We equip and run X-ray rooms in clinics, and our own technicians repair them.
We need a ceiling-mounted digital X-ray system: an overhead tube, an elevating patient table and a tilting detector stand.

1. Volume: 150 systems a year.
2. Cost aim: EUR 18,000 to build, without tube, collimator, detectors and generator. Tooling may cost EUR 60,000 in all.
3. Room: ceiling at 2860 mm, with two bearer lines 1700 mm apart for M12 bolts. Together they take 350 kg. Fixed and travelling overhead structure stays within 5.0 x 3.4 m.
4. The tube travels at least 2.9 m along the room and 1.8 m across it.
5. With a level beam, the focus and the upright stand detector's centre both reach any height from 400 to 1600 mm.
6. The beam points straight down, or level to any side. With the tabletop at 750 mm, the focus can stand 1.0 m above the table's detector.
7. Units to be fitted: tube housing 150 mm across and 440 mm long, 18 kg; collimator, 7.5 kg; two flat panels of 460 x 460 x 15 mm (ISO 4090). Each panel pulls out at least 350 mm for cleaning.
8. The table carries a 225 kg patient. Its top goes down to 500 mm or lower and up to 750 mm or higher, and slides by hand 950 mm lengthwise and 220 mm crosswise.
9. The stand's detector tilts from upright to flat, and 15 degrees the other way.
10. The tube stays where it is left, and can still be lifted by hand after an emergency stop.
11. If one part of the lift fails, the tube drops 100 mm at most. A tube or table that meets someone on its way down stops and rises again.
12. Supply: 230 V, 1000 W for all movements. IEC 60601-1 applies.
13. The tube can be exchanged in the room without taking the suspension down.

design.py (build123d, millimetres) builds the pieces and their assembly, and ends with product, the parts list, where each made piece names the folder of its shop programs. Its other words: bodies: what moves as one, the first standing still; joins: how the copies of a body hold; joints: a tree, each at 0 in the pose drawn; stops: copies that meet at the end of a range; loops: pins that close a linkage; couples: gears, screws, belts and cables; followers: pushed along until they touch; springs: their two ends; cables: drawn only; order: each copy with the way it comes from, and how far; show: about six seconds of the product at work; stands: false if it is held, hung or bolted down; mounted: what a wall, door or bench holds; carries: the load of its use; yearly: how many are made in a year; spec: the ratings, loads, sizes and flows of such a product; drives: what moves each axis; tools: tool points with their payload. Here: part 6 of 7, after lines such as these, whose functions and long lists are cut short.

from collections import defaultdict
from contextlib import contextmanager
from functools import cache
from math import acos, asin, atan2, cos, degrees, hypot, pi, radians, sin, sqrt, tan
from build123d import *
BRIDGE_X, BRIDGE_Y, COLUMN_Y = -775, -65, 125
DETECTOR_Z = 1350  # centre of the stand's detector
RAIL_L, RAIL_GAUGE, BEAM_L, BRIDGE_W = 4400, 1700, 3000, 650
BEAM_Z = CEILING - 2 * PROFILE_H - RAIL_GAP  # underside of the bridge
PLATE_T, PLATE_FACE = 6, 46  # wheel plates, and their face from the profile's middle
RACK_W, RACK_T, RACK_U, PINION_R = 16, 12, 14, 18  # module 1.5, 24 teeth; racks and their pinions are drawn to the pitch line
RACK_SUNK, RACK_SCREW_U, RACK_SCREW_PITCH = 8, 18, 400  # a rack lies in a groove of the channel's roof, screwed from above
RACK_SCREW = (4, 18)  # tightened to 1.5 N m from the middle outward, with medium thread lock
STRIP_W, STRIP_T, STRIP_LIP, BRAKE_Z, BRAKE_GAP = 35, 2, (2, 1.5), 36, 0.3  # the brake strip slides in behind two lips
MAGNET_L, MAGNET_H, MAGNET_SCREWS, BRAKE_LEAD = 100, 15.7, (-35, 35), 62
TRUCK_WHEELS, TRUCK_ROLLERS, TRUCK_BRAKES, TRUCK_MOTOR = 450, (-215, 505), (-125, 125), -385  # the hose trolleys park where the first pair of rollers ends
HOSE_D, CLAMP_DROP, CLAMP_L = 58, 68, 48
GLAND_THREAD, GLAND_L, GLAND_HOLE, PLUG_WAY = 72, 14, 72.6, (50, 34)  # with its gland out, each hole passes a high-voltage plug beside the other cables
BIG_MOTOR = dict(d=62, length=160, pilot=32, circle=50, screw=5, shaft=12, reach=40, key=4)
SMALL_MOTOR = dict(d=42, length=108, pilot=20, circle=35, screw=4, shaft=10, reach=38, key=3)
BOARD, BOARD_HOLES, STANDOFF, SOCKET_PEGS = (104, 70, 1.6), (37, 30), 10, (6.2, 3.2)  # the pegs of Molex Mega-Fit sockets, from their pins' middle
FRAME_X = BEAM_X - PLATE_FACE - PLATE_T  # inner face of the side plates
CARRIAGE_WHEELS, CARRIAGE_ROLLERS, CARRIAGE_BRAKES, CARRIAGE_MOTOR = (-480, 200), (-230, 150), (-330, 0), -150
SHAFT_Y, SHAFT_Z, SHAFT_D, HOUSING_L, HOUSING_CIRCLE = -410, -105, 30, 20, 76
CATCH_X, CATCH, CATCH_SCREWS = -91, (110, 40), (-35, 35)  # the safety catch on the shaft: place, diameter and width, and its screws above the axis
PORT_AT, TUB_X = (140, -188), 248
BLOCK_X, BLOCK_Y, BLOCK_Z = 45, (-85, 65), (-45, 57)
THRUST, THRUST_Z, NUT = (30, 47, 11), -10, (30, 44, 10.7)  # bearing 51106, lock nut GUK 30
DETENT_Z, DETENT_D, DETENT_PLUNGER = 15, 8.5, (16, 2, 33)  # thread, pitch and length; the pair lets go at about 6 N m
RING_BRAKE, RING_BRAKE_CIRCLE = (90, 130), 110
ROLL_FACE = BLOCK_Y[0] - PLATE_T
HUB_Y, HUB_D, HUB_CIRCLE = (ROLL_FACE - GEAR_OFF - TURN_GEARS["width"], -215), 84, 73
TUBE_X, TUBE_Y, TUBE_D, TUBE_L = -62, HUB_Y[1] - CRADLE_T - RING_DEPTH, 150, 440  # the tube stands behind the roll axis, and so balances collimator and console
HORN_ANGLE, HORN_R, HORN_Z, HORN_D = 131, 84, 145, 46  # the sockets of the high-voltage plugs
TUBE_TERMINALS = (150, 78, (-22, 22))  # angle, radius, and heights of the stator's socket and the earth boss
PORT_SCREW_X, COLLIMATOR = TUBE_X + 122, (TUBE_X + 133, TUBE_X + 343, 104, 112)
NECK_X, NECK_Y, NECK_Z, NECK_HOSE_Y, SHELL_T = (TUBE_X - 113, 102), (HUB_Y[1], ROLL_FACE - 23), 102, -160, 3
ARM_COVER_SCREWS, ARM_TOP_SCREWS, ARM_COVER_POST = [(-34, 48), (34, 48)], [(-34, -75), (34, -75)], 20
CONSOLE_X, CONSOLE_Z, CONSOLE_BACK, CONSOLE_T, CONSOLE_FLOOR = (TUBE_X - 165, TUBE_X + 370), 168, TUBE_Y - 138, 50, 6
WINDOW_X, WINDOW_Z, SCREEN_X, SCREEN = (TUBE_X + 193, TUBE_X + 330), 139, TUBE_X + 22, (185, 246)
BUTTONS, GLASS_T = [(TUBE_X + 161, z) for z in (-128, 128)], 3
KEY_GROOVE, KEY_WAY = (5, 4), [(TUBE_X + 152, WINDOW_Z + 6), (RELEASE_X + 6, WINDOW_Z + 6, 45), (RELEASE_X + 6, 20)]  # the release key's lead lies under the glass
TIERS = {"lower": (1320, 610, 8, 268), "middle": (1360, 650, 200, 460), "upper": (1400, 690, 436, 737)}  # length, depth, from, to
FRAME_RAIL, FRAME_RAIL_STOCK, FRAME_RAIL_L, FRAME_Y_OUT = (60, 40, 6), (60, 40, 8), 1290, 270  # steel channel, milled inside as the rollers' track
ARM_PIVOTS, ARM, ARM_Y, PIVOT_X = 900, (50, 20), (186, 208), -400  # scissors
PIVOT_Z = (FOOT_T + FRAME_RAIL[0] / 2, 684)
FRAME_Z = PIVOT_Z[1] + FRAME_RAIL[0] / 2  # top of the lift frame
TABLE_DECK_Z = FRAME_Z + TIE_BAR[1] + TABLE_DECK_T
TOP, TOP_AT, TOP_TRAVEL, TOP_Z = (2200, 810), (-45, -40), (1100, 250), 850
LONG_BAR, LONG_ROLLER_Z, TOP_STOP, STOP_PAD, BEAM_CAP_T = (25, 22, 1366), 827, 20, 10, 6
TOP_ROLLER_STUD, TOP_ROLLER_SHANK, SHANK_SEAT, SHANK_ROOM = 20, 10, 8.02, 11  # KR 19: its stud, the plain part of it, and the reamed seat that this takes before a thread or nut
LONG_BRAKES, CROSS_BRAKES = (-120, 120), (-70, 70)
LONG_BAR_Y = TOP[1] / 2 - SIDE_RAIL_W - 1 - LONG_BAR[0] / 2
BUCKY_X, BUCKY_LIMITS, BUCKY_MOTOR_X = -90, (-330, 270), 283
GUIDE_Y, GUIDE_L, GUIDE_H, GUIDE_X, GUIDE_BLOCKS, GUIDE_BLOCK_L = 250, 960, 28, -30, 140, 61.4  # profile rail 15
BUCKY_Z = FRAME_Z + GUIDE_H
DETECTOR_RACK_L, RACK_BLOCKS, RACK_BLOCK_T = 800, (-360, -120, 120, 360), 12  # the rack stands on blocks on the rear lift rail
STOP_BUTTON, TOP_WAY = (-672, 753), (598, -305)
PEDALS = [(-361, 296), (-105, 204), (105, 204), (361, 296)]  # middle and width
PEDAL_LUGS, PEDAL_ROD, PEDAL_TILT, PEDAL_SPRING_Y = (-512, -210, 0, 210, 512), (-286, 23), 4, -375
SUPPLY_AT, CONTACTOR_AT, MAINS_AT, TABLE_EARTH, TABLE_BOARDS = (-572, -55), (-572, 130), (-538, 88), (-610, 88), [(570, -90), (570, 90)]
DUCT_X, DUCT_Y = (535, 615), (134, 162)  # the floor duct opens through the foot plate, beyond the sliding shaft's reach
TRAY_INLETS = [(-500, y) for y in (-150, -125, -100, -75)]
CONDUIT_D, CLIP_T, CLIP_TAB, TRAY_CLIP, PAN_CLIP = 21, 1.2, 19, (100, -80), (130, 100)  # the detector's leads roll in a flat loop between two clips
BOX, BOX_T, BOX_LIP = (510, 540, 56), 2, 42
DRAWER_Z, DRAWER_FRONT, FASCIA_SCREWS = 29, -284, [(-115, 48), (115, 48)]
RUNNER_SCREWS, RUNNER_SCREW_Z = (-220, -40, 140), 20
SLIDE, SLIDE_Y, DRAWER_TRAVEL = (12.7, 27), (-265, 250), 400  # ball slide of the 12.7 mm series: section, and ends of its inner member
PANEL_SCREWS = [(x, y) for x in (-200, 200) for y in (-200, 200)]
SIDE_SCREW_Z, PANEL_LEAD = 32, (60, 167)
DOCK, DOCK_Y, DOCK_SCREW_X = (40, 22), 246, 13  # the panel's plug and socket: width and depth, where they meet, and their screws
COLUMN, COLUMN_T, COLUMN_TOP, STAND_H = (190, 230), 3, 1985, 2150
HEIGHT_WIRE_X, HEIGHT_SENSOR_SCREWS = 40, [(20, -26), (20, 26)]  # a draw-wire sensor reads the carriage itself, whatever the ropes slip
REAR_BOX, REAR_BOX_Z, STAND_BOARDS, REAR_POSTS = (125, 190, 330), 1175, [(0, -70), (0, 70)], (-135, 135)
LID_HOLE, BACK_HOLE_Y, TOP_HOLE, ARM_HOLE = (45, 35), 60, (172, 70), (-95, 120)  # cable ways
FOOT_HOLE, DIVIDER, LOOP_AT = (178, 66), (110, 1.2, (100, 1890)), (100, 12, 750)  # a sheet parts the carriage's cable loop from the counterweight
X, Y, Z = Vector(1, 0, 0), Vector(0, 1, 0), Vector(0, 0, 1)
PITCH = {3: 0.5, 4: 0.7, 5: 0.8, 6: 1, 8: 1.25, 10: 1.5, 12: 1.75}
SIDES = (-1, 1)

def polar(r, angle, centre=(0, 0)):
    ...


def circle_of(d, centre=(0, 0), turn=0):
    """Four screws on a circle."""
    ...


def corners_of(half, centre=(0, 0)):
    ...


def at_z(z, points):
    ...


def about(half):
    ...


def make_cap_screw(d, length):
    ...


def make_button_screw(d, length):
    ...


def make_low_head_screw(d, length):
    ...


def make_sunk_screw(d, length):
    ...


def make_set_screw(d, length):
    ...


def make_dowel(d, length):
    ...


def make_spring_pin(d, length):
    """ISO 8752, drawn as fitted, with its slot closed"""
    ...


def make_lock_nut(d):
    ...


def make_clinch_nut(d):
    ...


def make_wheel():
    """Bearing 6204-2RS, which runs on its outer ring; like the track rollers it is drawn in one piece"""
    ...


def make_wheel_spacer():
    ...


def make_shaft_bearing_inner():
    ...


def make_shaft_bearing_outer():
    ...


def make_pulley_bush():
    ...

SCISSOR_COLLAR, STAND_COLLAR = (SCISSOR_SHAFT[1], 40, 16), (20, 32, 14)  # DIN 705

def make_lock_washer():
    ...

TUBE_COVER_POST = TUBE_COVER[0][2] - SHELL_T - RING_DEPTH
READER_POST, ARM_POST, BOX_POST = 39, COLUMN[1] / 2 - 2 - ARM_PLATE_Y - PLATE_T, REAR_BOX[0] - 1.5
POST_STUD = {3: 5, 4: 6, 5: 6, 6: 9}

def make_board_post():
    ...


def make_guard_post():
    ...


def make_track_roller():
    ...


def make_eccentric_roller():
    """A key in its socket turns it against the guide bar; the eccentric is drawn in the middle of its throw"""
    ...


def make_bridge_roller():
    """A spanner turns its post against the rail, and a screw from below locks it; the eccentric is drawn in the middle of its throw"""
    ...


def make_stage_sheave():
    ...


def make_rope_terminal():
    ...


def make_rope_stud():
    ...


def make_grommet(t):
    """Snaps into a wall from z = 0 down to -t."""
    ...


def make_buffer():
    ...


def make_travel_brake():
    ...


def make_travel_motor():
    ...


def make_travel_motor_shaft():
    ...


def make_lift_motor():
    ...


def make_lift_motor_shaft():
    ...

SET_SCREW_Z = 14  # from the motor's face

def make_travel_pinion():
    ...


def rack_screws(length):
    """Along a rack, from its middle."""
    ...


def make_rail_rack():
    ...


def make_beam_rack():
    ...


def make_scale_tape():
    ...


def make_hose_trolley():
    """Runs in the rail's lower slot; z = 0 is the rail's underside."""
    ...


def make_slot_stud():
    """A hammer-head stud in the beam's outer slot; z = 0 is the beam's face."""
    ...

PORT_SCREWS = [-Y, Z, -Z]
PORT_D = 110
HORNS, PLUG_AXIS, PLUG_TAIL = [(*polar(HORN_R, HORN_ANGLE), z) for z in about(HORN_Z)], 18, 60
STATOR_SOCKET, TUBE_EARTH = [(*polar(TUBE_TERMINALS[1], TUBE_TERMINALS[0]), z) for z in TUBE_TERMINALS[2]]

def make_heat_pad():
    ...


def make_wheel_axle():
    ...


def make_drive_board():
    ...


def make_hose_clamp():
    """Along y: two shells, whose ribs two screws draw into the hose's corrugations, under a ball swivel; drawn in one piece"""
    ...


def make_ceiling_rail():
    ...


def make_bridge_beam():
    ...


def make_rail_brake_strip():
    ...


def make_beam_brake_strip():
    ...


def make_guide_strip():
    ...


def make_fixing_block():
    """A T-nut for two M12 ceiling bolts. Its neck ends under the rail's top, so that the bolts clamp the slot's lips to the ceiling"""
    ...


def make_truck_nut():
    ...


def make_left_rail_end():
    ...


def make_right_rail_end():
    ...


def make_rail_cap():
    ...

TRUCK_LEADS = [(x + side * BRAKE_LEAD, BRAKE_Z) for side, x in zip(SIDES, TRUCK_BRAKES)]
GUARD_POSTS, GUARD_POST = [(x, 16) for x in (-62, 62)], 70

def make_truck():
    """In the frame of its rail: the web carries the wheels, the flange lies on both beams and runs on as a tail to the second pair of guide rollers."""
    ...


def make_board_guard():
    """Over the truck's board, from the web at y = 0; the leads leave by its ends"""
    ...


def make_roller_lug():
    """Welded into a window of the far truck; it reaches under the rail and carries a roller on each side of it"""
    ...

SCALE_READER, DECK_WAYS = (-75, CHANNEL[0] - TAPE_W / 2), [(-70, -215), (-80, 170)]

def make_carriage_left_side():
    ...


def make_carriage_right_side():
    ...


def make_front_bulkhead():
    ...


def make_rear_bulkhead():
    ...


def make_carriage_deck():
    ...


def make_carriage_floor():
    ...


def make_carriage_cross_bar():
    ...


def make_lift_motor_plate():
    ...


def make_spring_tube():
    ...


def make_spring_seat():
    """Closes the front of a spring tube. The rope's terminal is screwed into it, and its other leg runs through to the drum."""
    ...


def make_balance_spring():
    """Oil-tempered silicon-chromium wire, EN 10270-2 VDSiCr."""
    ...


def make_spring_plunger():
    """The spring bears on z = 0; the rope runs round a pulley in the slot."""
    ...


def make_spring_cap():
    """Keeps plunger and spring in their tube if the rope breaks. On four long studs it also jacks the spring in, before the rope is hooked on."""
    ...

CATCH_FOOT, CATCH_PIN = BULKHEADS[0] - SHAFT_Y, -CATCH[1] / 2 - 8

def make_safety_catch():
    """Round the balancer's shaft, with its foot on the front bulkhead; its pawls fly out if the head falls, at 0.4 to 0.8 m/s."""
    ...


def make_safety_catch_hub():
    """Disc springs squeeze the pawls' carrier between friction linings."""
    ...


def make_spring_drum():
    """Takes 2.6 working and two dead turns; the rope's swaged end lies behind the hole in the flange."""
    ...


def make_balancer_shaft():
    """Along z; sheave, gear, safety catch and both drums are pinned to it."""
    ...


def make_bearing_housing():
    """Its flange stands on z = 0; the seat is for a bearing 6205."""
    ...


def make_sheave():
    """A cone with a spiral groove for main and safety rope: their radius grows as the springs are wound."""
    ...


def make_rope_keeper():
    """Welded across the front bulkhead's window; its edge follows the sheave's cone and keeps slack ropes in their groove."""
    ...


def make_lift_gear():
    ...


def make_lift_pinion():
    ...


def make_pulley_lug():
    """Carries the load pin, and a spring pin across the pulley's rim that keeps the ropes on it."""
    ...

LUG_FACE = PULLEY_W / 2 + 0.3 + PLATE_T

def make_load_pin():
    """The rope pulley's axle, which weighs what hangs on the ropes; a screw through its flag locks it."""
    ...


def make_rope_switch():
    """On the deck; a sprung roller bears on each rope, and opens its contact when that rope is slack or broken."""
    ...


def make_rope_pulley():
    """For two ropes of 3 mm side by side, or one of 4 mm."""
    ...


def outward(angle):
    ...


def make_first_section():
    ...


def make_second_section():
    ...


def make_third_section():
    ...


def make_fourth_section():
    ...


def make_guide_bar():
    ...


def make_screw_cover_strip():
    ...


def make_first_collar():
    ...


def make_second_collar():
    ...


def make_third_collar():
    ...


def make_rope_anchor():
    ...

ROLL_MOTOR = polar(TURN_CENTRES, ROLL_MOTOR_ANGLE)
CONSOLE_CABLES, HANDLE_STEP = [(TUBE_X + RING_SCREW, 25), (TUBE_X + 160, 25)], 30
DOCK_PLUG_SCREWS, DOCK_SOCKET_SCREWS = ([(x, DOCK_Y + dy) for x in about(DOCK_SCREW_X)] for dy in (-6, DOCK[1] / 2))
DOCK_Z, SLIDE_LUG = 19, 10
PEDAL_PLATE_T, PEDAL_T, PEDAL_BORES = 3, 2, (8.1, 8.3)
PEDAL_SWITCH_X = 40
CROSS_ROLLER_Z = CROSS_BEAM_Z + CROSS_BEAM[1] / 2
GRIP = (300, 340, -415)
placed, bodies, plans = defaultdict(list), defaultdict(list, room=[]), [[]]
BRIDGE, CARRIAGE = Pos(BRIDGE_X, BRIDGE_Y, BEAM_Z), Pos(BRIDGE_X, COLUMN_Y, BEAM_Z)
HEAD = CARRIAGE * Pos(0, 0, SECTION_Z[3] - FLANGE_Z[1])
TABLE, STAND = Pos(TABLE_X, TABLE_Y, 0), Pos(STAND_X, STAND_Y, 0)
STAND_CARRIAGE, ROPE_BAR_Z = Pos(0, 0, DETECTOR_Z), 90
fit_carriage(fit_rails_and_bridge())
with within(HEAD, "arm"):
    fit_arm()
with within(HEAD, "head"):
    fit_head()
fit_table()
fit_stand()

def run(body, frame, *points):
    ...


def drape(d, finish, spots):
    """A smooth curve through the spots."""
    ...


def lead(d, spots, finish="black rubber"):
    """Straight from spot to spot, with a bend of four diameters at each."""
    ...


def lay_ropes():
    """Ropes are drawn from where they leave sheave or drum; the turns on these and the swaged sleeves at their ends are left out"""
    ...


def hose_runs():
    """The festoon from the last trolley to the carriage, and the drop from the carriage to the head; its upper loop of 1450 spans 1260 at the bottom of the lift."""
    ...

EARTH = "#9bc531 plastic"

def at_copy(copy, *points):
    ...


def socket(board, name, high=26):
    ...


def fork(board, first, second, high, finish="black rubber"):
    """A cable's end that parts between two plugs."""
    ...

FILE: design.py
def fused(block, way, high=48):
    """Ways 0 to 4 lie on the side of -x, 5 to 9 on the other."""
    x, y = 35 * SIDES[way // 5], 13 * (way % 5) - 20
    return at_copy(f"Fuse block-{block}", (x, y, 14), (x, y, high))


def fuse_feed(block, high):
    return at_copy(f"Fuse block-{block}", (-14, -31, high), (-14, -31, 26))


def plug(copy, motor, clear=24):
    return at_copy(copy, *[(0, motor["d"] / 2 + out, -0.95 * motor["length"]) for out in (clear, 0)])


def earth(k):
    return at_copy(f"Earth tag-{k}", (30, 0, 2.8), (18, 0, 2.8))


def moved(spots, by):
    return [(body, p + Vector(by)) for body, p in spots]


def into_box(k):
    """The detector's cable parts inside the pan, for dock and chamber; the panel's own lead rides on the drawer."""
    pan, (x, y), back = (lambda *points: at_copy(f"Detector pan-{k}", *points)), PANEL_LEAD, DOCK_Y + DOCK[1] / 2
    lead(4, pan((x, y + 30, 16), (x + 30, back, 16), (x + 30, back, BOX[2] - 4), (x + 30, 220, BOX[2] - 4)))
    lead(5, at_copy(f"Drawer-{k}", (0, DOCK_Y - DOCK[1], DOCK_Z), (0, 90, DOCK_Z - 6), (0, 90, DRAWER_Z + BOX_T)))
    return pan((x, y, -28), (x, y, 16), (x, back, 16), (DOCK[0] / 2, back, 16))


def wire_bridge(festoon):
    bridge, grey = (lambda *points: run("bridge", Pos(BRIDGE_X, 0, BEAM_Z), *points)), "light grey plastic"
    drape(10, grey, moved(festoon[:17], (0, 0, 16)) + bridge((371, 200, 50)))
    lead(10, bridge((371, 200, 50), (333, 260, 70), (333, 640, 70), (333, 690, 125), (110, 745, 150)) + fork(1, "feed", "bus in", 42, grey)[::-1], grey)
    lead(8, fork(1, "motor", "control", 40, grey) + bridge((-85, 745, 160), (-200, 700, 125)) + plug("Travel motor-1", BIG_MOTOR, 40), grey)
    for side, x, (way, z) in zip(SIDES, TRUCK_BRAKES, TRUCK_LEADS):
        lead(4, socket(1, "brake") + at_copy("Truck-2", (way, 85, z), (way, 25, z), (x + side * MAGNET_L / 2, 25, z)), grey)


def wire_carriage(festoon):
    """Gives the ways of the head's feed and earth as far as the hose port."""
    frame = lambda *points: run("carriage", CARRIAGE, *points)
    (fx, fy), (rx, ry) = DECK_WAYS
    inlet = frame((170, 165, -215), (rx + 45, ry + 4, -205), (rx + 8, ry + 4, -120), (rx + 8, ry + 4, 10), (rx + 4, ry - 45, 58), (rx - 10, 20, 60), (-120, -51, 60))
    drape(14, "light grey plastic", moved(festoon, (0, 0, -14)) + frame((TUB_X - 20, PORT_AT[0], PORT_AT[1] - 13)) + inlet + fuse_feed(1, 45))
    lead(4, inlet[3:4] + frame((rx + 24, ry, 24)) + earth(1), EARTH)
    for board, way in ((2, 0), (3, 4)):
        lead(7, fused(1, way) + socket(board, "feed", 36)[::-1])
    lead(5, inlet[4:5] + socket(3, "bus in", 36)[::-1])
    lead(5, socket(3, "bus out", 24) + frame((-100, 60, 36), (-100, -80, 36)) + socket(2, "bus in", 24)[::-1])
    lead(8, fork(3, "motor", "control", 34) + frame((-40, 70, 40), (81, 70, 40)) + plug("Travel motor-2", BIG_MOTOR))
    lead(8, fork(2, "motor", "control", 34) + frame((fx - 6, fy, 45), (fx - 6, fy, -195), (0, -250, -195), (25, -285, -195), (35, -310, -240)) + plug("Lift motor-1", BIG_MOTOR))
    for y in CARRIAGE_BRAKES:
        way = y + BRAKE_LEAD
        lead(4, socket(3, "brake") + frame((50, 66, BRAKE_Z), (50, way, BRAKE_Z), (260, way, BRAKE_Z), (260, y + MAGNET_L / 2, BRAKE_Z)))
    lead(3, socket(3, "encoders", 14) + frame((-60, 76, 10), (200, 76, 10), (200, *SCALE_READER), (FRAME_X + PLATE_T, *SCALE_READER)))
    lead(3, at_copy("Load pin-1", *[(0, 0, LUG_FACE + z) for z in (22, 30)]) + frame((44, -110, 8), (-80, -130, 8), (-90, -164, 44)) + socket(2, "encoders")[::-1])
    lead(3, frame((-20, 25, 14), (-45, 25, 14), (-60, -100, 14), (-90, -185, 50)) + socket(2, "switches", 30)[::-1])  # the rope switch
    lead(3, frame((CATCH_X, SHAFT_Y, SHAFT_Z + CATCH[0] / 2), (CATCH_X, SHAFT_Y, 20), (-110, -230, 50)) + socket(2, "switches", 36)[::-1])  # the catch's contact
    lead(4, inlet[4:5] + frame((-50, 100, 50), (fx + 8, fy, 50), (fx + 8, fy, -186), (0, -242, -186), (18, -285, -186), (28, -310, -235)) + plug("Lift motor-1", BIG_MOTOR))  # from the release key to the clutch
    outlet = lambda dy: frame((rx - 9, ry + dy, 30), (rx - 9, ry + dy, 0), (rx - 9, ry + dy, -120), (rx - 30, ry + dy, -205), (-190, 150 + dy, -205))
    lead(5, socket(2, "bus out", 34) + frame((-96, -40, 48)) + fused(1, 9)[1:])
    return fused(1, 9) + frame((-96, 90, 50)) + outlet(-7), earth(1)[::-1] + frame((rx + 8, ry - 8, 30)) + outlet(4)[1:]


def wire_head(festoon, drop, feed, bond):
    head, arm, grey = (lambda *points: run("head", HEAD, *points)), (lambda *points: run("arm", HEAD, *points)), "light grey plastic"
    tube = lambda *points: at_copy("X ray tube-1", *points)
    across = run("carriage", CARRIAGE, (170, 168, -205), (0, 185, -205), (-170, 168, -205))
    hoses = lambda by: moved(festoon + across + drop, by)
    x, y = polar(HORN_R + PLUG_AXIS, HORN_ANGLE, (TUBE_X, TUBE_Y))
    for side in SIDES:  # the high-voltage pair
        way = head((x - 12, NECK_HOSE_Y - 12, side * 10), (x, y + 42, side * 14), (x, y + 12, side * 26), (x, y, side * 56), (x, y, side * (HORN_Z - PLUG_TAIL)))
        drape(14, grey, hoses((0, side * 10, -4)) + way)
    out, z = outward(TUBE_TERMINALS[0]), STATOR_SOCKET[2]
    drape(9, grey, hoses((8, 0, 10)) + head((-150, -200, z), (-154, -245, z)) + tube(Vector(STATOR_SOCKET) + out * 18, Vector(STATOR_SOCKET) - out * 6))  # stator, heat and pressure switches
    drape(4, EARTH, bond + moved(drop, (-6, 0, 14)) + head((-125, -180, 0), (-116, -215, 0), (-112, -238, 14)) + earth(2))
    feed += moved(drop, (0, 0, -16))
    (x0, z0), (x1, z1) = CONSOLE_CABLES
    inside = CONSOLE_BACK - CONSOLE_FLOOR - 6
    drape(8, grey, feed + head((-152, -195, 8), (-156, -260, 12), (-152, -355, z0), (-95, -412, z0), (x0 - 8, -420, z0), (x0, -445, z0), (x0, CONSOLE_BACK - CONSOLE_T + 30, z0)))
    lead(5, head((SCREEN_X + 60, inside - 16, z1), (x1, inside - 16, z1), (x1, TUBE_Y - COLLIMATOR[2] + 2, z1)), grey)
    (x0, z1), (x1, _, r), (_, z0), groove = *KEY_WAY, CONSOLE_T - KEY_GROOVE[1] / 2
    corner = [(*polar(r, a, (x1 - r, z1 - r)), groove) for a in (5, 25, 45, 65, 85)]
    key = [(x1, z0, CONSOLE_T + GLASS_T), (x1, z0, groove), *corner, (x0 + 6, z1, groove), (x0, z1 - 2, groove - 24), (x0, 60, groove - 24), (SCREEN_X + 60, 60, groove - 24)]
    lead(2.5, at_copy("Console frame-1", *key), grey)  # the release key
    turn = [(x, HUB_Y[1] + 8 + k * 3.2, z) for k in range(15) for x, z in [polar(70, 215 + 45 * k)]]  # a loose coil takes up the roll
    drape(6, grey, feed[-1:] + head((-156, NECK_HOSE_Y, -16), (-135, -166, -24), (-95, -190, -20), *turn[:8]) + arm(*turn[8:], (-84, -152, -8), (-88, -110, -25), (-88, 60, -25), (-70, 112, 10)) + fork(4, "feed", "bus in", 34)[::-1])
    lead(7, fork(4, "motor", "control", 40) + arm((ROLL_MOTOR[0], 110, 8)) + plug("Roll motor-1", SMALL_MOTOR, 16))
    lead(4, socket(4, "brake") + arm((0, 100, 62), (0, RING_BRAKE[1] / 2, 62)))
    lead(3, socket(4, "encoders", 46) + arm((-88, 122, 20), (-88, ROLL_FACE - 30, 20)) + at_copy("Roll encoder reader-1", (90, 0, 5), (84, 0, 5)))
    lead(3, socket(4, "encoders") + arm((20, 100, BLOCK_Z[0] - 7), (20, 12, BLOCK_Z[0] - 7)))


def wire_table():
    base, lift, box = (lambda *points: run("room", TABLE, *points)), (lambda *points: run("lift frame", TABLE, *points)), (lambda *points: run("table detector", TABLE * Pos(BUCKY_X, 0, BUCKY_Z), *points))
    terminal = lambda x: at_copy("Power supply-1", (x, 102, 25), (x, 102, 100))
    relay = lambda x: at_copy("Contactor-1", (x, 0, 92), (x, 0, 55))
    lead(8, terminal(30) + base((*MAINS_AT, 108), (*MAINS_AT, 0)))  # mains, from the floor duct
    lead(3, terminal(42) + base((-545, 75, 95), (-560, 88, 40)) + earth(3), EARTH)
    lead(10, terminal(-25) + relay(-25))

    def behind(k):
        """From the right end to the left in lane k behind the rear base rail, whose web parts the leads from the scissors."""
        y, z, high = FRAME_Y_OUT + (26, 14)[k % 2], 16 + 10 * (k // 2), 104 - 4 * k
        return base((514, 215, high), (514, y, high), (470, y, z), (-450, y, z), (-488, y, high), (-488, 215, high))

    def into_duct(x):
        return base((x, sum(DUCT_Y) / 2, 105), (x, sum(DUCT_Y) / 2, 0))

    lead(12, relay(25)[::-1] + base((-488, 150, 104)) + behind(0)[::-1] + base((514, -31, 104)) + fuse_feed(2, 96))
    lead(10, fused(2, 0, 84) + behind(1) + base((-488, 160, 100), (-340, 160, 90), (-340, 160, PIVOT_Z[0]), (-340, 105, PIVOT_Z[0])))  # the actuator's own driver
    for d, way, x in ((14, 1, 578), (10, 2, 562), (8, 3, 548)):  # carriage, bridge and stand
        lead(d, fused(2, way, 97) + into_duct(x))
    for board, way in ((5, 5), (6, 9)):
        lead(6, fused(2, way, 60) + socket(board, "feed", 48)[::-1])
    lead(5, socket(5, "bus in", 90) + into_duct(592))
    lead(5, socket(5, "bus out", 66) + socket(6, "bus in", 66)[::-1])
    lead(5, socket(6, "bus out", 86) + into_duct(602))
    lead(5, socket(5, "control", 34) + base((514, -104, 96)) + behind(2) + base((-488, -60, 96), (PIVOT_X + 60, -60, 90), (PIVOT_X + 60, -60, PIVOT_Z[0]), (PIVOT_X + 60, -30, PIVOT_Z[0])))
    for k, (x, _) in enumerate(PEDALS):
        y = -140 - 4 * k
        lead(3, base((x + PEDAL_SWITCH_X, PEDAL_SPRING_Y + 6, PEDAL_PLATE_T), (x + PEDAL_SWITCH_X, PEDAL_SPRING_Y + 20, 1.5), (x + PEDAL_SWITCH_X, y, 1.5), (508, y, 1.5), (516, y, 45)) + socket(5, "switches")[::-1])

    def climb(y):
        """Up the scissors, whose way keeps its length."""
        return run("outer arms", TABLE, (-330, y, 120), (-130, y, 361)) + run("inner arms", TABLE, (-370, y, 610)) + lift((-470, y, 640))

    def up(start, k):
        y = -175 + 9 * k
        return start + moved(start[-1:], (-20, 20, 35)) + behind(k + 2) + base((-488, y, 96 - 4 * k), (PIVOT_X, y, 90)) + climb(y)

    def into_tray(k):
        x, y = TRAY_INLETS[k]
        return lift((x, y, FRAME_Z - 25), (x, y, FRAME_Z + 19), (x + 110, y, FRAME_Z + 4))

    def to_deck(side):
        start = into_tray(0) + lift((555, TRAY_INLETS[0][1], FRAME_Z + 4)) if side > 0 else lift((-555, -160, 640))
        return start + lift((side * 555, -200, 720), (side * 560, TOP_WAY[1], 720), (side * TOP_WAY[0], TOP_WAY[1], 720), (side * TOP_WAY[0], TOP_WAY[1], 757))

    coil, (x, z) = at_copy("Contactor-1", (25, -14, 55), (25, -14, 100)), STOP_BUTTON
    lead(4, terminal(-40) + base((-612, 90, 108)) + coil[::-1])  # the stop circuit: auxiliary output, button, the room's buttons, coil
    lead(4, coil + base((-490, 100, 108), (-490, -175, 108)) + climb(-175) + to_deck(-1)[:-1] + lift((-TOP_WAY[0], TOP_WAY[1], z), (-640, -296, z), (x, -296, z), (x, -311, z)))
    lead(4, coil + base((-500, 116, 104), (-500, 116, 0)))
    lead(4, terminal(-40) + base((-500, 70, 112), (-500, 104, 100), (-500, 104, 0)))  # to the release key, ahead of the contactor
    for side in SIDES:
        x, y, edge = 7 - TIERS["upper"][0] / 2, side * 295, TIERS["upper"][2]
        lead(3, up(socket(5, "switches", 34), 5) + lift((-555, side * 160, 640), (-560, side * 200, 724), (-560, y, 724), (x, y, 724), (x, y, edge)))
        x, y, edge = TIERS["middle"][0] / 2 - 7, side * 250, TIERS["middle"][2]  # over the lower tier to the middle one, which is drawn up, where this lead is longest
        lead(3, socket(5, "switches") + base((651, -117, 44), (651, y, 100), (651, y, 240)) + run("middle tier", TABLE, (651, y, 450), (x, y, 450), (x, y, edge)))
    for side in SIDES:
        z, ends = TABLE_DECK_Z + 25, CROSS_BRAKES[1] - MAGNET_L / 2
        cheek = lift((side * 606, -280, z), (side * 665, -200, z), (side * 665, 0, z), (side * 710, 0, z), (side * 710, 0, CROSS_ROLLER_Z), (side * 684, 0, CROSS_ROLLER_Z), (side * 684, ends, CROSS_ROLLER_Z))
        lead(3, up(socket(5, "brake"), 1) + to_deck(side) + cheek)
        lead(3, lift(*[(side * 682, y, CROSS_ROLLER_Z + 5) for y in about(ends)]))
        inside, under = LONG_BAR_Y - LONG_BAR[0] / 2 - 2, -9
        for x in LONG_BRAKES:
            bar = run("floating frame", TABLE * Pos(0, TOP_AT[1], LONG_ROLLER_Z), *[(u, side * v, w) for u, v, w in ((-615, inside, under), (side * x, inside, under), (side * x, inside, 0), (side * x, LONG_BAR_Y + LONG_BAR[0] / 2, 0))])
            lead(3, up(socket(5, "brake"), 1) + to_deck(-1) + lift((-612, -270, 785), (-612, -60, 785)) + run("floating frame", TABLE, (-615, TOP_AT[1] + side * inside, 795)) + bar)

    def rolling(dy=0, dz=0):
        """The flat loop in the tray; its bend moves half as far as the detector, and is drawn where it lies now"""
        (x0, y0), (x1, y1), up = TRAY_CLIP, PAN_CLIP, CONDUIT_D / 2 + CLIP_T
        r, bend = (y1 - y0) / 2 - dy, (BUCKY_X + BUCKY_LIMITS[1]) / 2 + x1 + 30
        return lift((x0 - 12, y0 + dy, FRAME_Z + up + dz), (bend + r, y0 + dy, FRAME_Z + up + dz), (bend + r, y1 - dy, FRAME_Z + up + dz)) + box((x1 - 12, y1 - dy, dz - up))

    def to_detector(k, dy, dz):
        return into_tray(k) + lift((0, TRAY_CLIP[1] + dy, FRAME_Z + 4 + k)) + rolling(dy, dz)

    lead(CONDUIT_D, rolling(), "black plastic")  # corrugated conduit
    lead(7, up(fork(6, "motor", "control", 34), 2) + to_detector(1, -3.6, -2) + box((80, 104, -14), (80, 145, -16), (250, 145, -18)) + plug("Detector motor-1", SMALL_MOTOR, 14))
    lead(3, up(socket(6, "switches"), 3) + to_detector(2, 0, 4) + box((95, 100, -6), (95, 132, -6), (262, 132, -6), (262, 120, 32), (262, -150, 32), (320, -200, SIDE_SCREW_Z + 7), (320, GRIP[2] + 12, SIDE_SCREW_Z + 7)))
    lead(7, base((-330, -100, 0), (-330, -100, 45), (-350, -139, 70)) + climb(-139) + to_detector(3, 3.6, -2) + box((PANEL_LEAD[0], 96, -16), (*PANEL_LEAD, -22)) + into_box(1)[1:])  # from the floor duct


def wire_stand():
    column, carriage = (lambda *points: run("room", STAND, *points)), (lambda *points: run("stand carriage", STAND * STAND_CARRIAGE, *points))
    lid, back = REAR_BOX_Z - REAR_BOX[2] / 2, COLUMN[0] + 3
    x, y = back + LID_HOLE[0], LID_HOLE[1]
    lead(8, fork(7, "feed", "bus in", 45) + column((x, y, lid + 40), (x, y, lid - 60), (back + 8, y, lid - 140), (back + 8, y, 40), (back + 70, y, 20), (back + 70, y, 0)), "light grey plastic")  # from the floor duct
    lead(3, column((back + 30, y, 32), (back + 32, 10, 20)) + earth(4), EARTH)
    lead(6, column((x, y, lid + 20), (x + 30, y, lid + 70)) + socket(8, "feed", 60)[::-1])  # a second pair of cores in the same sheath
    lead(5, socket(7, "bus out", 55) + socket(8, "bus in", 55)[::-1])
    drape(5, "light grey plastic", socket(7, "switches", 34) + column((x, -y, lid + 30), (x, -y, lid + 10), (x, -y, lid - 12), (x, -y, lid - 40), (x + 10, -75, lid - 190)) + at_copy("Remote-1", (0, -150, 14), (0, -110, 14), (0, -80, 14)))

    def rise(start, y):
        """Through the column's back and up behind the counterweight."""
        return start + column((back + 30, y, REAR_BOX_Z), (182, y, REAR_BOX_Z), (182, y, 1950))

    def down(r, z):
        """Over counterweight and divider, in a hanging loop of that radius across the column, and out along the top of an arm."""
        x, middle, low = LOOP_AT
        return (column((150, middle + r, 1965), (x, middle + r, 1960), (x, middle + r, low - r))
                + carriage((x, middle - r, low - r - DETECTOR_Z), (x, middle - r, -40), (68, middle - r, 20), (68, middle - r, z), (20, 60, z), (-14, 60, z), (-45, 30, z)))

    lead(6, rise(fork(8, "motor", "control", 34), BACK_HOLE_Y) + column((*TOP_HOLE, COLUMN_TOP - 12), (*TOP_HOLE, 2002), (181, 70, 2012), (181, 30, 2016), (182, -46, 2050)) + plug("Hoist motor-1", SMALL_MOTOR, 16))
    (x, y), lane = TOP_HOLE, BACK_HOLE_Y + 5
    sensor = [(back + 30, lane, REAR_BOX_Z), (187, lane, REAR_BOX_Z), (187, lane, 1950), (x + 5, y, COLUMN_TOP - 12), (x + 5, y, 2000), (186, y, 2004), (186, 0, 2004), (52, 0, 2004)]
    lead(3, socket(8, "encoders", 34) + column(*sensor))
    lead(0.8, column((HEIGHT_WIRE_X, 0, COLUMN_TOP + 2)) + at_copy("Wire end-1", (0, 0, 8)), "steel")
    lead(6, rise(fork(7, "motor", "control", 34), BACK_HOLE_Y - 7) + down(32, 171) + carriage((-85, 0, 125), (-85, -95, 110)) + plug("Tilt motor-1", BIG_MOTOR))
    lead(7, column((*FOOT_HOLE, 0), (*FOOT_HOLE, 14), (182, 69, 28), (182, 69, 1950)) + down(42, 180) + carriage(*[(ARM_HOLE[0], y, ARM_HOLE[1]) for y in (30, 165)], (-190, 172, 30)) + into_box(2))  # from the floor duct


# Supplies and circuits
# 230 V 5 A from the room's isolator and the floor duct to the fused power supply in the table's base, which gives 24 V 42 A. Table, stand, carriage and tube housing
# each have an earth bolt. The generator's cabinet is left out, the festoon's cables end at the last trolley and the others at the floor duct
# The cabinet feeds the tube through the high-voltage pair (150 kV) and a five-core cable (stator 220 V 6 A; heat and pressure switches, which block the exposure).
# It feeds each detector through one cable: 24 V 1 A and gigabit Ethernet for the panel, by its dock; 12 V and screened signal cores for the chamber.
# The supply's auxiliary output holds the contactor's coil through the stop button and the room's own. The contactor cuts the 24 V of the actuator and all eight boards, and every brake closes.
# 24 V goes out in a star from the table's fuse block, and no board passes it on: actuator 25 A (4 mm2), carriage 40 A (10 mm2), bridge 20 A (4 mm2), boards 5 to 8 10 A each (1.5 mm2).
# The carriage's fuse block: boards 2 and 3 20 A each (2.5 mm2), head 10 A (1.5 mm2). The controller starts the axes in turn, so that their sum stays under 42 A.
# CAN is a screened pair of its own, from each board's bus out to the next one's bus in; the cabinet links table, stand, bridge and carriage. Each bus socket has a TVS array.
# Each board has 23 A contacts for feed and motor, a 20 A fuse, an H-bridge (8 A, 16 A peak), separate outputs for clutch and brakes (1.5 A each), five 24 V inputs and three 5 V encoder inputs.
# Board 1, far truck: bridge motor 6.5 A (13 peak), its clutch, two travel brakes.
# Board 2, carriage: lift motor 7.8 A (15.6 peak), its clutch, load pin, rope switch and the catch's contact. The load pin is tared before each powered move; if the ropes
# lose 60 N the head has met something, and the lift stops and goes 20 mm up. A slack or broken rope or a tripped catch stops the lift until it is serviced.
# The lift's clutch (0.25 A) has a second feed from the auxiliary output, by two cores in the hose and a contact of the release key: after a stop the balanced head still lifts by hand.
# Board 3, carriage: carriage motor 6.5 A (13 peak), its clutch, two travel brakes, scale.
# Board 4, arm: roll motor 2.3 A (4.6 peak) and its clutch; the swivel brake on the other output; roll encoder, swivel sensor.
# Board 5, table: up and down for the actuator's driver (20 A), eight tabletop brakes, four pedals, and the safety edges of both moving tiers in series. The table creeps down its last 100 mm,
# and an open edge stops it and takes it 20 mm up.
# Board 6, table: detector motor 1.7 A (3.4 peak), its clutch, handle switch.
# Board 7, stand: tilt motor 3.3 A (5.3 peak), its brake, remote.
# Board 8, stand: hoist motor 3.3 A (4.8 peak), its clutch, height sensor. The height is the sensor's; if the motor runs 3 mm ahead of it, the ropes slip and the hoist stops.
# Under a height of 420 the detector only creeps, while a key is held.
# The console (24 V 1 A) reads its two buttons and the release key, and feeds the collimator (24 V 1.3 A).
lay_ropes()
FESTOON, DROP = hose_runs()
for hose in (FESTOON, DROP):
    drape(HOSE_D, "white plastic", hose)
wire_bridge(FESTOON)
wire_head(FESTOON, DROP, *wire_carriage(FESTOON))
wire_table()
wire_stand()


# ---- What each piece is made of, or what is bought

S235, S355, DC01, C45, FREE_CUTTING = "mild steel S235", "structural steel S355", "steel DC01", "steel C45", "free-cutting steel 11SMnPb30"
EXTRUDED, MACHINED, FOLDED = "aluminium 6063-T6", "aluminium 6061-T6", "aluminium 5052-H32"
WHITE, BLUE, GREY, ZINC = "white paint", "#3f97dc paint", "#a9b4c6 paint", "zinc steel"
MADE = [
    (EXTRUDED, "aluminium", "Ceiling rail, Bridge beam"),
    (MACHINED, "aluminium", "Cross beam, Side rail"),
    (EXTRUDED, WHITE, "First section, Second section, Third section, Fourth section"),
    (MACHINED, "aluminium", "Sheave, Bearing housing, Spring plunger, Arm block, Roll hub, Tube cradle, Rear tube ring, Front tube ring"),
    (MACHINED, WHITE, "Console frame, Tilt lug"),
    (EXTRUDED, BLUE, "Stand handle"),
    (FOLDED, WHITE, "Detector pan, Housing back, Stand fascia, Arm band, Arm side, Stand cap, Rear box, Rear box lid, Front strip, Column back, Board guard"),
    (FOLDED, "aluminium", "Drawer, Drawer handle, Grid frame, Carriage lid, Drip hood, Cable tray"),
    (S355, WHITE, "First collar, Second collar, Third collar, Hose arm, Cross beam cap, Long bar, Bar foot"),
    (S355, GREY, "Base rail, Front lift rail, Rear lift rail, Inner arm, Outer arm"),
    (S235, WHITE, "Bridge end plate, Table deck, End cheek, Stop plate, Stand foot, Column side, Stand track, Weight guide, Strip block, Wall bracket, Guide lug"),

    (S235, GREY, "Carriage deck, Front bulkhead, Rear bulkhead, Lift motor plate, Rope keeper, Spring tube, Spring seat, Carriage floor, Pulley lug, Carriage left side, Carriage right side, Carriage cross bar, "
                 "Foot plate, Skirt block, Pedal lug, Pedal plate, Wide pedal, Narrow pedal, Tie bar, Rack block, "
                 "Carriage spine, Stand arm, Stand motor arm, Rope bar, Column top, Hoist plate, Hoist motor plate, Front weight, Middle weight, Rear weight"),
    ("stainless steel 430", "stainless steel", "Rail brake strip, Beam brake strip, Cross brake strip, Long brake strip"),
    ("stainless spring steel 301", "stainless steel", "Cross track, Long track, Guide strip"),
    (S235, ZINC, "Roller lug, Fixing block, Truck nut, Left rail end, Right rail end, Truck, Second rope tab, Third rope tab, Rope anchor, Roll plate, Pinion steady, Pivot block, Top stop, Detector motor bracket, Spring cap"),
    (DC01, WHITE, "Lower front panel, Lower rear panel, Lower side panel, Upper panel, Upper side panel, Cable divider, Rack guard"),
    (DC01, BLUE, "Middle panel, Middle side panel, Tier hanger"),
    (C45, "steel", "Balancer shaft, Swivel spindle, Roll axle, Spring drum, Hoist pulley, Pedal rod, Guide bar"),
    ("alloy steel 42CrMo4", "steel", "Lift gear, Lift pinion, Roll gear, Turn pinion, Tilt pinion, Stand gear, Scissor shaft"),
    ("hardened shaft steel", "steel", "Hoist shaft, Tilt shaft"),
    (FREE_CUTTING, ZINC, "Wheel axle, Stand axle"),
    ("spring steel", "blackened steel", "Balance spring, Pedal spring"),
    ("phosphor bronze", "bronze", "Scissor roller"),
    ("acetal (POM)", "white plastic", "Rope pulley"),
    ("ABS", "white plastic", "Carriage cover, End panel, Hose port, Port block, Arm cover, Arm top, Neck cover, Upper tube cover, Lower tube cover, Table fascia, Detector handle, Remote holder, Housing cover, Cover block"),
    ("ABS", "#44525f plastic", "Rail cap"),
    ("ABS", "#f7d917 plastic", "Screw cover strip"),
    ("acrylic", "black plastic", "Console glass"),
    ("acrylic", "#7db6ea plastic", "Stand lid"),
    ("phenolic laminate", "#dde0ee plastic", "Top panel, Under skin, Top tongue, Top end"),
    ("FR4", "green plastic", "Drive board"),
]


def thread(d, male, start, end, pitch=None):
    return {"male": male, "d": d, "pitch": pitch or PITCH[d], "from": list(Vector(start)), "to": list(Vector(end))}


def stud(d, length, pitch=None):
    return [thread(d, True, (0, 0, 0), (0, 0, -length), pitch)]


def tappings(d, points, axis, depth, pitch=None):
    return [thread(d, False, p, Vector(p) + axis * depth, pitch) for p in points]


def bought(name, material, finish, grams=None, threads=None):
    return {"bought": name, "material": material, "finish": finish, **({"grams": grams} if grams else {}), **({"threads": threads} if threads else {})}


def gear_motor(piece, size, rating, grams, fittings="load-holding brake, a clutch that 24 V opens for hand movement,"):
    name = f"planetary gear motor 24 V {rating}, with {fittings} and absolute output encoder"
    return {piece: bought(name, "steel", "black paint", grams, tappings(size["screw"], at_z(0, circle_of(size["circle"])), -Z, 12)), f"{piece} shaft": bought(name, "steel", "steel")}


def bearing(kind, name):
    return {f"{kind} bearing {part}": bought(f"ball bearing {name}-2RS", "steel", "steel") for part in ("inner", "outer")}


def set_collar(bore, outer, width):
    return bought(f"set collar DIN 705, bore {bore}", "steel", "blackened steel", threads=tappings(6, [(outer / 2, 0, width / 2)], -X, (outer - bore) / 2))


def standoff(d, length):
    depth = min(3 * d, length - 2)
    return bought(f"hexagon standoff M{d} x {length:g}, male and female", "steel", ZINC, threads=stud(d, POST_STUD[d]) + tappings(d, [(0, 0, length)], -Z, depth))


RACK, GUIDE = "spur rack set, module 1.5 x 16, tapped M4, with a keyed pinion of 24 teeth", "profile rail 15 with two blocks"
SLIDES, SAFETY_CATCH = "ball drawer slide 12.7 x 27 x 530, travel 400, 25 kg a pair, with end stops and a 10 N hold-in detent", "damped centrifugal safety catch for a 30 mm shaft, 400 N m, trips at 60 rpm, with a friction hub set to 200 N m and a signal contact"
ACTUATOR = "ball-screw linear actuator 24 V 20 A, 15 kN at 15 mm/s, 250 mm, with driver, holding brake, safety nut, limit switches and height sensor"
EYE_THREAD = tappings(8, [(0, 0, 28)], -Z, 8)
PINION_THREAD = lambda motor: tappings(5, [(12, 0, SET_SCREW_Z)], -X, 12 - motor["shaft"] / 2)
MAGNET_THREADS = lambda d: tappings(d, [(x, 0, 0) for x in MAGNET_SCREWS], Z, 8)
BOUGHT = {
    **gear_motor("Travel motor", BIG_MOTOR, "120 W 30:1", 2300, "self-engaging clutch"),
    **gear_motor("Lift motor", BIG_MOTOR, "150 W 66:1", 2500),
    **gear_motor("Roll motor", SMALL_MOTOR, "40 W 230:1", 750, "load-holding brake, a clutch that 24 V opens for hand movement, output bearings for 400 N sideways,"),
    **gear_motor("Tilt motor", BIG_MOTOR, "60 W 230:1", 2400, "spring-applied brake, reinforced output bearings"),
    **gear_motor("Hoist motor", SMALL_MOTOR, "60 W 43:1", 750),
    **gear_motor("Detector motor", SMALL_MOTOR, "30 W 72:1", 700),
    **bearing("Head", 6006), **bearing("Shaft", 6205), **bearing("Stand", "F6904"), **bearing("Pinion", 6803),
    **{f"Thrust {part} washer": bought("thrust ball bearing 51106", "steel", "steel") for part in ("shaft", "housing")},
    **{f"{part} rack": bought(RACK, "steel", ZINC, threads=tappings(4, [(x, RACK_U - RACK_SCREW_U, 0) for x in rack_screws(length - 20)], Z, 7)) for part, length in (("Rail", RAIL_L), ("Beam", BEAM_L))},
    "Low head screw M4x18": bought("ultra-low head socket screw M4 x 18, head 8 x 1.5", "steel", ZINC, threads=stud(*RACK_SCREW)),
    "Detector rack": bought(RACK, "steel", ZINC, threads=tappings(4, [(x, 0, 0) for x in RACK_BLOCKS], Z, 7)),
    "Travel pinion": bought(RACK, "steel", "steel", threads=PINION_THREAD(BIG_MOTOR)),
    "Detector pinion": bought(RACK, "steel", "steel", threads=PINION_THREAD(SMALL_MOTOR)),
    "Actuator": bought(ACTUATOR, "aluminium", "dark grey paint", 6500, EYE_THREAD),
    "Actuator rod": bought(ACTUATOR, "steel", "chrome", 1800, EYE_THREAD),
    "Guide rail": bought(GUIDE, "steel", "steel"),
    "Guide block": bought(GUIDE, "steel", "steel", 180, tappings(4, at_z(GUIDE_H, corners_of((13, 13))), -Z, 7)),
    "Wheel": bought("ball bearing 6204-2RS", "steel", "steel", 106),
    "Track roller": bought("sealed track roller 19 with M6 stud", "steel", "steel", threads=stud(6, 6)),
    "Eccentric roller": bought("sealed track roller 19 with M6 stud and a self-locking eccentric of 0.5", "steel", "steel", threads=stud(6, 6)),
    "Bridge roller": bought("needle track roller 19 on a hexagon post, eccentric by 0.75, tapped M6, 4 kN static", "steel", "steel", threads=tappings(6, [(0, 0, 0)], Z, 12)),
    "Tyred roller": bought("sealed track roller 20 with a 3 mm urethane tyre and M6 stud", "steel", "black rubber", threads=stud(6, 6)),
    "Top roller": bought("needle track roller KR 19 PP with M8 stud, 4.6 kN static", "steel", "steel", threads=[thread(8, True, (0, 0, -TOP_ROLLER_SHANK), (0, 0, -TOP_ROLLER_STUD))]),
    "Guide roller": bought("needle track roller 13 with M5 stud", "steel", "steel", threads=stud(5, PLATE_T)),
    "Drawer runner": bought(SLIDES, "steel", ZINC, 240, tappings(4, [(0, y, 0) for y in RUNNER_SCREWS], -X, 4)),
    "Drawer slide": bought(SLIDES, "steel", ZINC, 170, tappings(4, [(-SLIDE[0], y, 0) for y in RUNNER_SCREWS], X, 7)),
    "Safety catch": bought(SAFETY_CATCH, "steel", ZINC, 2000, tappings(8, [(CATCH_FOOT, y, 0) for y in CATCH_SCREWS], -X, 16)),
    "Safety catch hub": bought(SAFETY_CATCH, "steel", "steel"),
    "Load pin": bought("load pin 12 h6 x 29, 2 kN, bears 10 kN, with 5 V amplifier and pulse output", "stainless steel", "steel"),
    "Rope switch": bought("twin slack-rope switch 24 V with two sprung rollers and break contacts", "PA6", "black plastic", 45),
    "Height sensor": bought("absolute draw-wire sensor 5 V, 2000 mm", "ABS", "black plastic", 150),
    "Wire end": bought("swivel end M4 for a sensor's draw wire", "brass", "steel", threads=stud(4, 8)),
    "Steady spacer": bought("spacer sleeve 6.6 x 13 x 32", "steel", ZINC),
    "Roller spacer": bought("spacer sleeve 8.2 x 18 x 5", "steel", ZINC),
    "Stage sheave": bought("rope sheave 14 with M4 stud", "steel", "steel", threads=stud(4, 6)),
    "Rope terminal": bought("swaged stud terminal M10 for 4 mm rope", "stainless steel", "steel", threads=[thread(10, True, (0, 0, 16), (0, 0, -50))]),
    "Rope stud": bought("swaged stud terminal M6 for 3 mm rope", "stainless steel", "steel", threads=[thread(6, True, (0, 0, 10), (0, 0, -12))]),
    "Shaft nut": bought("nylon-insert bearing lock nut GUK M30 x 1.5, self-locking", "steel", "blackened steel", threads=tappings(NUT[0], [(0, 0, 0)], Z, NUT[2], 1.5)),
    "Wheel spacer": bought("spacer sleeve 20 x 27 x 8", "steel", ZINC),
    "Stand wheel spacer": bought("spacer sleeve 20 x 27 x 25", "steel", ZINC),
    "Console spacer": bought("aluminium spacer M6 x 45", "aluminium", WHITE),
    "Scissor spacer": bought("spacer sleeve 25 x 34", "steel", ZINC),
    "Scissor washer": bought("thrust washer 25 x 40", "bronze", "bronze"),
    "Scissor bush": bought("wrapped bronze bush 25 x 28 x 20", "bronze", "bronze"),
    "Pulley bush": bought("wrapped bronze bush 12 x 14 x 15", "bronze", "bronze"),
    "Scissor collar": set_collar(*SCISSOR_COLLAR),
    "Stand collar": set_collar(*STAND_COLLAR),
    "Board post": standoff(3, STANDOFF), "Reader post": standoff(4, READER_POST), "Arm post": standoff(5, ARM_POST), "Box post": standoff(5, BOX_POST),
    "Arm cover post": standoff(5, ARM_COVER_POST), "Tube cover post": standoff(6, TUBE_COVER_POST), "Guard post": standoff(5, GUARD_POST),
    "Buffer": bought("sprung end buffer 30 x 80, stroke 25, with M6 stud", "steel", "#c9ad7c plastic", 130, stud(6, 6)),
    "Carriage buffer": bought("sprung end buffer 30 x 120, stroke 25, 15 J, with M6 stud", "steel", "#c9ad7c plastic", 200, stud(6, 6)),
    "Cover knob": bought("thumb screw M6 x 10 with a round plastic head", "steel", "white plastic", 6, stud(6, 10)),
    "Detent plunger": bought("ball plunger M16 x 33, socket, heavy spring of 95 to 200 N", "steel", "blackened steel", threads=[thread(DETENT_PLUNGER[0], True, (0, 0, -0.5), (0, 0, -0.5 - DETENT_PLUNGER[2]), DETENT_PLUNGER[1])]),
    "Hose clamp": bought("split hanger for 58 mm corrugated hose, ribbed shells with two screws, ball swivel tapped M6", "PA6", "white plastic", 80, tappings(6, [(0, 0, CLAMP_DROP - 20)], -Z, 13)),
    "Hose gland": bought("split gland M72 x 2 for 58 mm corrugated hose, ribbed shells with a cable-gripping insert, holds 300 N", "PA6", "white plastic", 60, stud(GLAND_THREAD, GLAND_L, 2)),
    "Gland nut": bought("split lock nut M72 x 2", "PA6", "white plastic", threads=tappings(GLAND_THREAD, [(0, 0, 0)], Z, 7, 2)),
    "Conduit clip": bought("P-clip 21 x 12 for M4", "PA6", "black plastic"),
    "Glass post": bought("bonding standoff M4 x 44 with a 16 mm base", "aluminium", "aluminium", threads=tappings(4, [(0, 0, CONSOLE_T - CONSOLE_FLOOR)], -Z, 10)),
    "Hose trolley": bought("festoon trolley for a 12 mm slot, with M6 stud", "steel", ZINC, 160, [thread(6, True, (0, 0, -20), (0, 0, -32))]),
    "Slot stud": bought("hammer-head bolt M6", "steel", ZINC, threads=stud(6, 12)),
    **{f"Grommet {t}": bought(f"rubber snap bush 12 x 8 for a {t} mm wall", "rubber", "black rubber") | {"flexible": True} for t in (2, 3, 6)},
    "Cable gland": {"bought": "GLAND M16", "finish": "black plastic"},
    "Earth tag": bought("tubular earth lug 6 mm2 for M6", "copper", "steel"),
    "Earth washer": bought("serrated lock washer DIN 6798 A 6.4", "steel", ZINC),
    "Lock washer": bought("wedge-locking washer pair M8", "steel", ZINC),
    "Belly sleeve": bought("compression sleeve M6 x 3.9", "steel", ZINC),
    "Flank sleeve": bought("compression sleeve M6 x 9", "steel", ZINC),
    "Cover sleeve": bought("compression sleeve M6 x 3.1", "steel", ZINC),
    "Glide pad": bought("self-adhesive glide pad 40 x 24", "felt", "grey plastic", 4),
    "Stop pad": bought("self-adhesive buffer pad 16 x 13 x 10", "rubber", "black rubber"),
    "Top core": bought("rigid PMI sandwich core 51 kg/m3, supplied cut to size with sealed edges", "PMI", "white plastic", 1250),
    "Travel brake": bought("permanent-magnet bar brake 100 x 28 with sprung pole face, holds 180 N, released by 24 V 6 W", "steel", ZINC, 700, MAGNET_THREADS(5)),
    "Top brake": bought("permanent-magnet bar brake 100 x 18 with sprung pole face, holds 150 N, released by 24 V 4 W", "steel", ZINC, 190, MAGNET_THREADS(4)),
    "Swivel brake": bought("permanent-magnet ring brake 130 x 90 with sprung pole face, 30 N m, released by 24 V 16 W", "steel", ZINC, 700),
    "Scale tape": bought("magnetic scale tape 8 mm", "rubber", "#4db2ec plastic"),
    "Scale reader": bought("magnetic scale reader 5 V", "ABS", "black plastic", 10, tappings(3, [(-12, 0, 0), (12, 0, 0)], Z, 4.5)),
    "Roll encoder ring": bought("magnetic encoder ring 84 x 94", "steel", "blackened steel"),
    "Roll encoder reader": bought("absolute magnetic encoder head 5 V", "ABS", "black plastic", 15),
    "Swivel sensor": bought("absolute on-axis magnetic angle sensor 5 V", "ABS", "black plastic", 30),
    "Swivel magnet": bought("diametric magnet 10 x 2.5", "steel", "steel"),
    "X ray tube": bought("rotating-anode X-ray tube unit 150 kV, 0.6 and 1.2 mm foci, 300 kHU, with heat and pressure switches", "aluminium", "light grey paint", 18000,
                         [t for way in PORT_SCREWS for t in tappings(6, [X * (PORT_SCREW_X - TUBE_X) + way * PORT_D / 2], -way, 12)]
                         + tappings(30, HORNS, -outward(HORN_ANGLE), 14, 1.5) + tappings(6, [TUBE_EARTH], -outward(TUBE_TERMINALS[0]), 8)),
    "High voltage plug": bought("right-angle X-ray cable plug 75 kV with ring nut", "brass", "black plastic", 350, stud(30, 14, 1.5)),
    "Collimator": bought("LED collimator 24 V 30 W with laser and dose meter", "aluminium", WHITE, 7500),
    "Touchscreen": bought("12.1 inch touch panel computer 24 V 20 W", "glass", "#7d8186 plastic", 1100),
    "Console button": bought("lit push button 22 mm 24 V", "stainless steel", "#2c2c3c plastic", 30, stud(22, 22, 1)),
    "Button nut": bought("panel nut M22 x 1", "brass", "steel", threads=tappings(22, [(0, 0, 0)], Z, 4, 1)),
    "Release bar": bought("capacitive release key 24 V", "ABS", "white plastic", 10),
    "Dock socket": bought("floating blind-mate socket for 24 V and gigabit Ethernet", "PA6", "black plastic", 25, tappings(4, at_z(BOX_T, DOCK_SOCKET_SCREWS), Z, 8)),
    "Dock plug": bought("blind-mate plug for 24 V and gigabit Ethernet", "PA6", "black plastic", 20, tappings(4, at_z(DRAWER_Z, DOCK_PLUG_SCREWS), -Z, 7)),
    "Flat panel": bought("flat-panel detector 43 x 43 cm 24 V 20 W with gigabit Ethernet", "aluminium", "dark grey plastic", 3600, tappings(4, at_z(0, PANEL_SCREWS), Z, 8)),
    "Grid": bought("anti-scatter grid 10:1, 103 lines an inch", "aluminium", "aluminium", 1900),
    "Exposure chamber": bought("three-field ionisation chamber 12 V", "aluminium", "light grey plastic", 800),
    "Power supply": bought("enclosed medical power supply 230 V to 24 V 42 A 1000 W, with fuse, fan and a 0.5 A auxiliary output", "aluminium", "aluminium", 1500),
    "Contactor": bought("safety contactor 24 V coil, 50 A", "PA6", "grey plastic", 420),
    "Fuse block": bought("ten-way blade fuse block 32 V 100 A with return bar and lid", "PA6", "black plastic", 220),
    **{name: bought("contact safety edge 10 x 10, 24 V, opens at 20 N, 6 mm overtravel, made up to length", "EPDM rubber", "white plastic", grams) for name, grams in (("Safety edge", 220), ("Middle safety edge", 210))},
    "Heat pad": bought("soft self-adhesive silicone heat pad 40 x 24 x 10, 3 W/mK", "rubber", "grey plastic", 28),
    "Stop button": bought("emergency stop button 16 mm, two break contacts", "PC", "red plastic", 25, stud(16, 34, 1)),
    "Stop button nut": bought("panel nut M16 x 1", "brass", "steel", threads=tappings(16, [(0, 0, 0)], Z, 4, 1)),
    "Pedal switch": bought("inductive proximity switch 24 V, 8 mm range", "PA6", "black plastic", 20),
    "Handle switch": bought("rocker switch 24 V", "PA6", "#27408b plastic", 5),
    "Remote": bought("wired remote control 24 V, 15 keys", "ABS", "#b8cfe8 plastic", 160),
}
STANDARDS = {"Cap screw": "ISO4762", "Button screw": "ISO7380", "Sunk screw": "ISO10642", "Set screw": "ISO4026", "Lock nut": "ISO7040", "Hex nut": "ISO4032", "Clinch nut": "CLINCH", "Washer": "ISO7089"}


def piece_list():
    made = {name: {"folder": name.lower().replace(" ", "_"), "material": material, "finish": finish} for material, finish, names in MADE for name in names.split(", ")}
    dowels = {name: bought(f"hardened dowel pin {name.split()[1].replace('x', ' m6 x ')}, steel, ISO 8734", "hardened steel, 60 HRC", "steel") for name in placed if name.startswith("Dowel")}
    pins = {name: bought(f"slotted spring pin ISO 8752 {name.split()[2].replace('x', ' x ')}", "spring steel", "blackened steel") for name in placed if name.startswith("Spring pin")}
    standard = {name: {"bought": name.replace(kind, norm), "finish": ZINC} for name in placed for kind, norm in STANDARDS.items() if name.startswith(kind)}
    return made | BOUGHT | dowels | pins | standard


def copies(name, piece):
    return [place * piece for place in placed[name]]


if __name__ == "__main__":
    assembly = Compound(children=[
        *copies("Ceiling rail", make_ceiling_rail()),  # Ceiling rail
        *copies("Rail brake strip", make_rail_brake_strip()),  # Rail brake strip
        *copies("Button screw M4x35", make_button_screw(4, 35)),  # Button screw M4x35
        *copies("Fixing block", make_fixing_block()),  # Fixing block
        *copies("Guide strip", make_guide_strip()),  # Guide strip
        *copies("Rail rack", make_rail_rack()),  # Rail rack
        *copies("Low head screw M4x18", make_low_head_screw(*RACK_SCREW)),  # Low head screw M4x18
        *copies("Bridge beam", make_bridge_beam()),  # Bridge beam
        *copies("Beam brake strip", make_beam_brake_strip()),  # Beam brake strip
        *copies("Truck nut", make_truck_nut()),  # Truck nut
        *copies("Beam rack", make_beam_rack()),  # Beam rack
        *copies("Scale tape", make_scale_tape()),  # Scale tape
        *copies("Slot stud", make_slot_stud()),  # Slot stud
        *copies("Hose clamp", make_hose_clamp()),  # Hose clamp
        *copies("Truck", make_truck()),  # Truck
        *copies("Wheel axle", make_wheel_axle()),  # Wheel axle
        *copies("Wheel", make_wheel()),  # Wheel
        *copies("Wheel spacer", make_wheel_spacer()),  # Wheel spacer
        *copies("Lock nut M12", make_lock_nut(12)),  # Lock nut M12
        *copies("Lock washer", make_lock_washer()),  # Lock washer
        *copies("Cap screw M8x20", make_cap_screw(8, 20)),  # Cap screw M8x20
        *copies("Roller lug", make_roller_lug()),  # Roller lug
        *copies("Bridge roller", make_bridge_roller()),  # Bridge roller
        *copies("Track roller", make_track_roller()),  # Track roller
        *copies("Grommet 6", make_grommet(6)),  # Grommet 6
        *copies("Travel brake", make_travel_brake()),  # Travel brake
        *copies("Button screw M5x12", make_button_screw(5, 12)),  # Button screw M5x12
        *copies("Travel motor", make_travel_motor()),  # Travel motor
        *copies("Travel motor shaft", make_travel_motor_shaft()),  # Travel motor shaft
        *copies("Sunk screw M5x16", make_sunk_screw(5, 16)),  # Sunk screw M5x16
        *copies("Travel pinion", make_travel_pinion()),  # Travel pinion
        *copies("Set screw M5x6", make_set_screw(5, 6)),  # Set screw M5x6
        *copies("Board post", make_board_post()),  # Board post
        *copies("Drive board", make_drive_board()),  # Drive board
        *copies("Heat pad", make_heat_pad()),  # Heat pad
        *copies("Button screw M3x6", make_button_screw(3, 6)),  # Button screw M3x6
        *copies("Guard post", make_guard_post()),  # Guard post
        *copies("Board guard", make_board_guard()),  # Board guard
        *copies("Button screw M5x8", make_button_screw(5, 8)),  # Button screw M5x8
        *copies("Hose trolley", make_hose_trolley()),  # Hose trolley
        *copies("Left rail end", make_left_rail_end()),  # Left rail end
        *copies("Buffer", make_buffer()),  # Buffer
        *copies("Rail cap", make_rail_cap()),  # Rail cap
        *copies("Right rail end", make_right_rail_end()),  # Right rail end
        *copies("Carriage deck", make_carriage_deck()),  # Carriage deck
        *copies("Front bulkhead", make_front_bulkhead()),  # Front bulkhead
        *copies("Rear bulkhead", make_rear_bulkhead()),  # Rear bulkhead
        *copies("Lift motor plate", make_lift_motor_plate()),  # Lift motor plate
        *copies("Rope keeper", make_rope_keeper()),  # Rope keeper
        *copies("Spring tube", make_spring_tube()),  # Spring tube
        *copies("Spring seat", make_spring_seat()),  # Spring seat
        *copies("Carriage floor", make_carriage_floor()),  # Carriage floor
        *copies("Clinch nut M6", make_clinch_nut(6)),  # Clinch nut M6
        *copies("Pulley lug", make_pulley_lug()),  # Pulley lug
        *copies("Carriage left side", make_carriage_left_side()),  # Carriage left side
        *copies("Carriage right side", make_carriage_right_side()),  # Carriage right side
        *copies("Carriage cross bar", make_carriage_cross_bar()),  # Carriage cross bar
        *copies("Lift motor", make_lift_motor()),  # Lift motor
        *copies("Lift motor shaft", make_lift_motor_shaft()),  # Lift motor shaft
        *copies("Lift pinion", make_lift_pinion()),  # Lift pinion
        *copies("Rope terminal", make_rope_terminal()),  # Rope terminal
        *copies("Lock nut M10", make_lock_nut(10)),  # Lock nut M10
        *copies("Balancer shaft", make_balancer_shaft()),  # Balancer shaft
        *copies("Sheave", make_sheave()),  # Sheave
        *copies("Lift gear", make_lift_gear()),  # Lift gear
        *copies("Safety catch", make_safety_catch()),  # Safety catch
        *copies("Safety catch hub", make_safety_catch_hub()),  # Safety catch hub
        *copies("Spring pin 8x50", make_spring_pin(8, 50)),  # Spring pin 8x50
        *copies("Spring drum", make_spring_drum()),  # Spring drum
        *copies("Bearing housing", make_bearing_housing()),  # Bearing housing
        *copies("Shaft bearing outer", make_shaft_bearing_outer()),  # Shaft bearing outer
        *copies("Shaft bearing inner", make_shaft_bearing_inner()),  # Shaft bearing inner
        *copies("Sunk screw M6x16", make_sunk_screw(6, 16)),  # Sunk screw M6x16
        *copies("Balance spring", make_balance_spring()),  # Balance spring
        *copies("Spring plunger", make_spring_plunger()),  # Spring plunger
        *copies("Rope pulley", make_rope_pulley()),  # Rope pulley
        *copies("Pulley bush", make_pulley_bush()),  # Pulley bush
        *copies("Dowel 12x60", make_dowel(12, 60)),  # Dowel 12x60
        *copies("Spring cap", make_spring_cap()),  # Spring cap
        *copies("Cap screw M8x35", make_cap_screw(8, 35)),  # Cap screw M8x35
        *copies("Load pin", make_load_pin()),  # Load pin
        *copies("Rope switch", make_rope_switch()),  # Rope switch
        *copies("First section", make_first_section()),  # First section
        *copies("Guide bar", make_guide_bar()),  # Guide bar
        *copies("Sunk screw M5x12", make_sunk_screw(5, 12)),  # Sunk screw M5x12
        *copies("Screw cover strip", make_screw_cover_strip()),  # Screw cover strip
        *copies("First collar", make_first_collar()),  # First collar
        *copies("Button screw M6x20", make_button_screw(6, 20)),  # Button screw M6x20
        *copies("Second section", make_second_section()),  # Second section
        *copies("Eccentric roller", make_eccentric_roller()),  # Eccentric roller
        *copies("Stage sheave", make_stage_sheave()),  # Stage sheave
        *copies("Second collar", make_second_collar()),  # Second collar
        *copies("Third section", make_third_section()),  # Third section
        *copies("Third collar", make_third_collar()),  # Third collar
        *copies("Fourth section", make_fourth_section()),  # Fourth section
        *copies("Sunk screw M4x8", make_sunk_screw(4, 8)),  # Sunk screw M4x8
        *copies("Rope anchor", make_rope_anchor()),  # Rope anchor
        *copies("Rope stud", make_rope_stud()),  # Rope stud
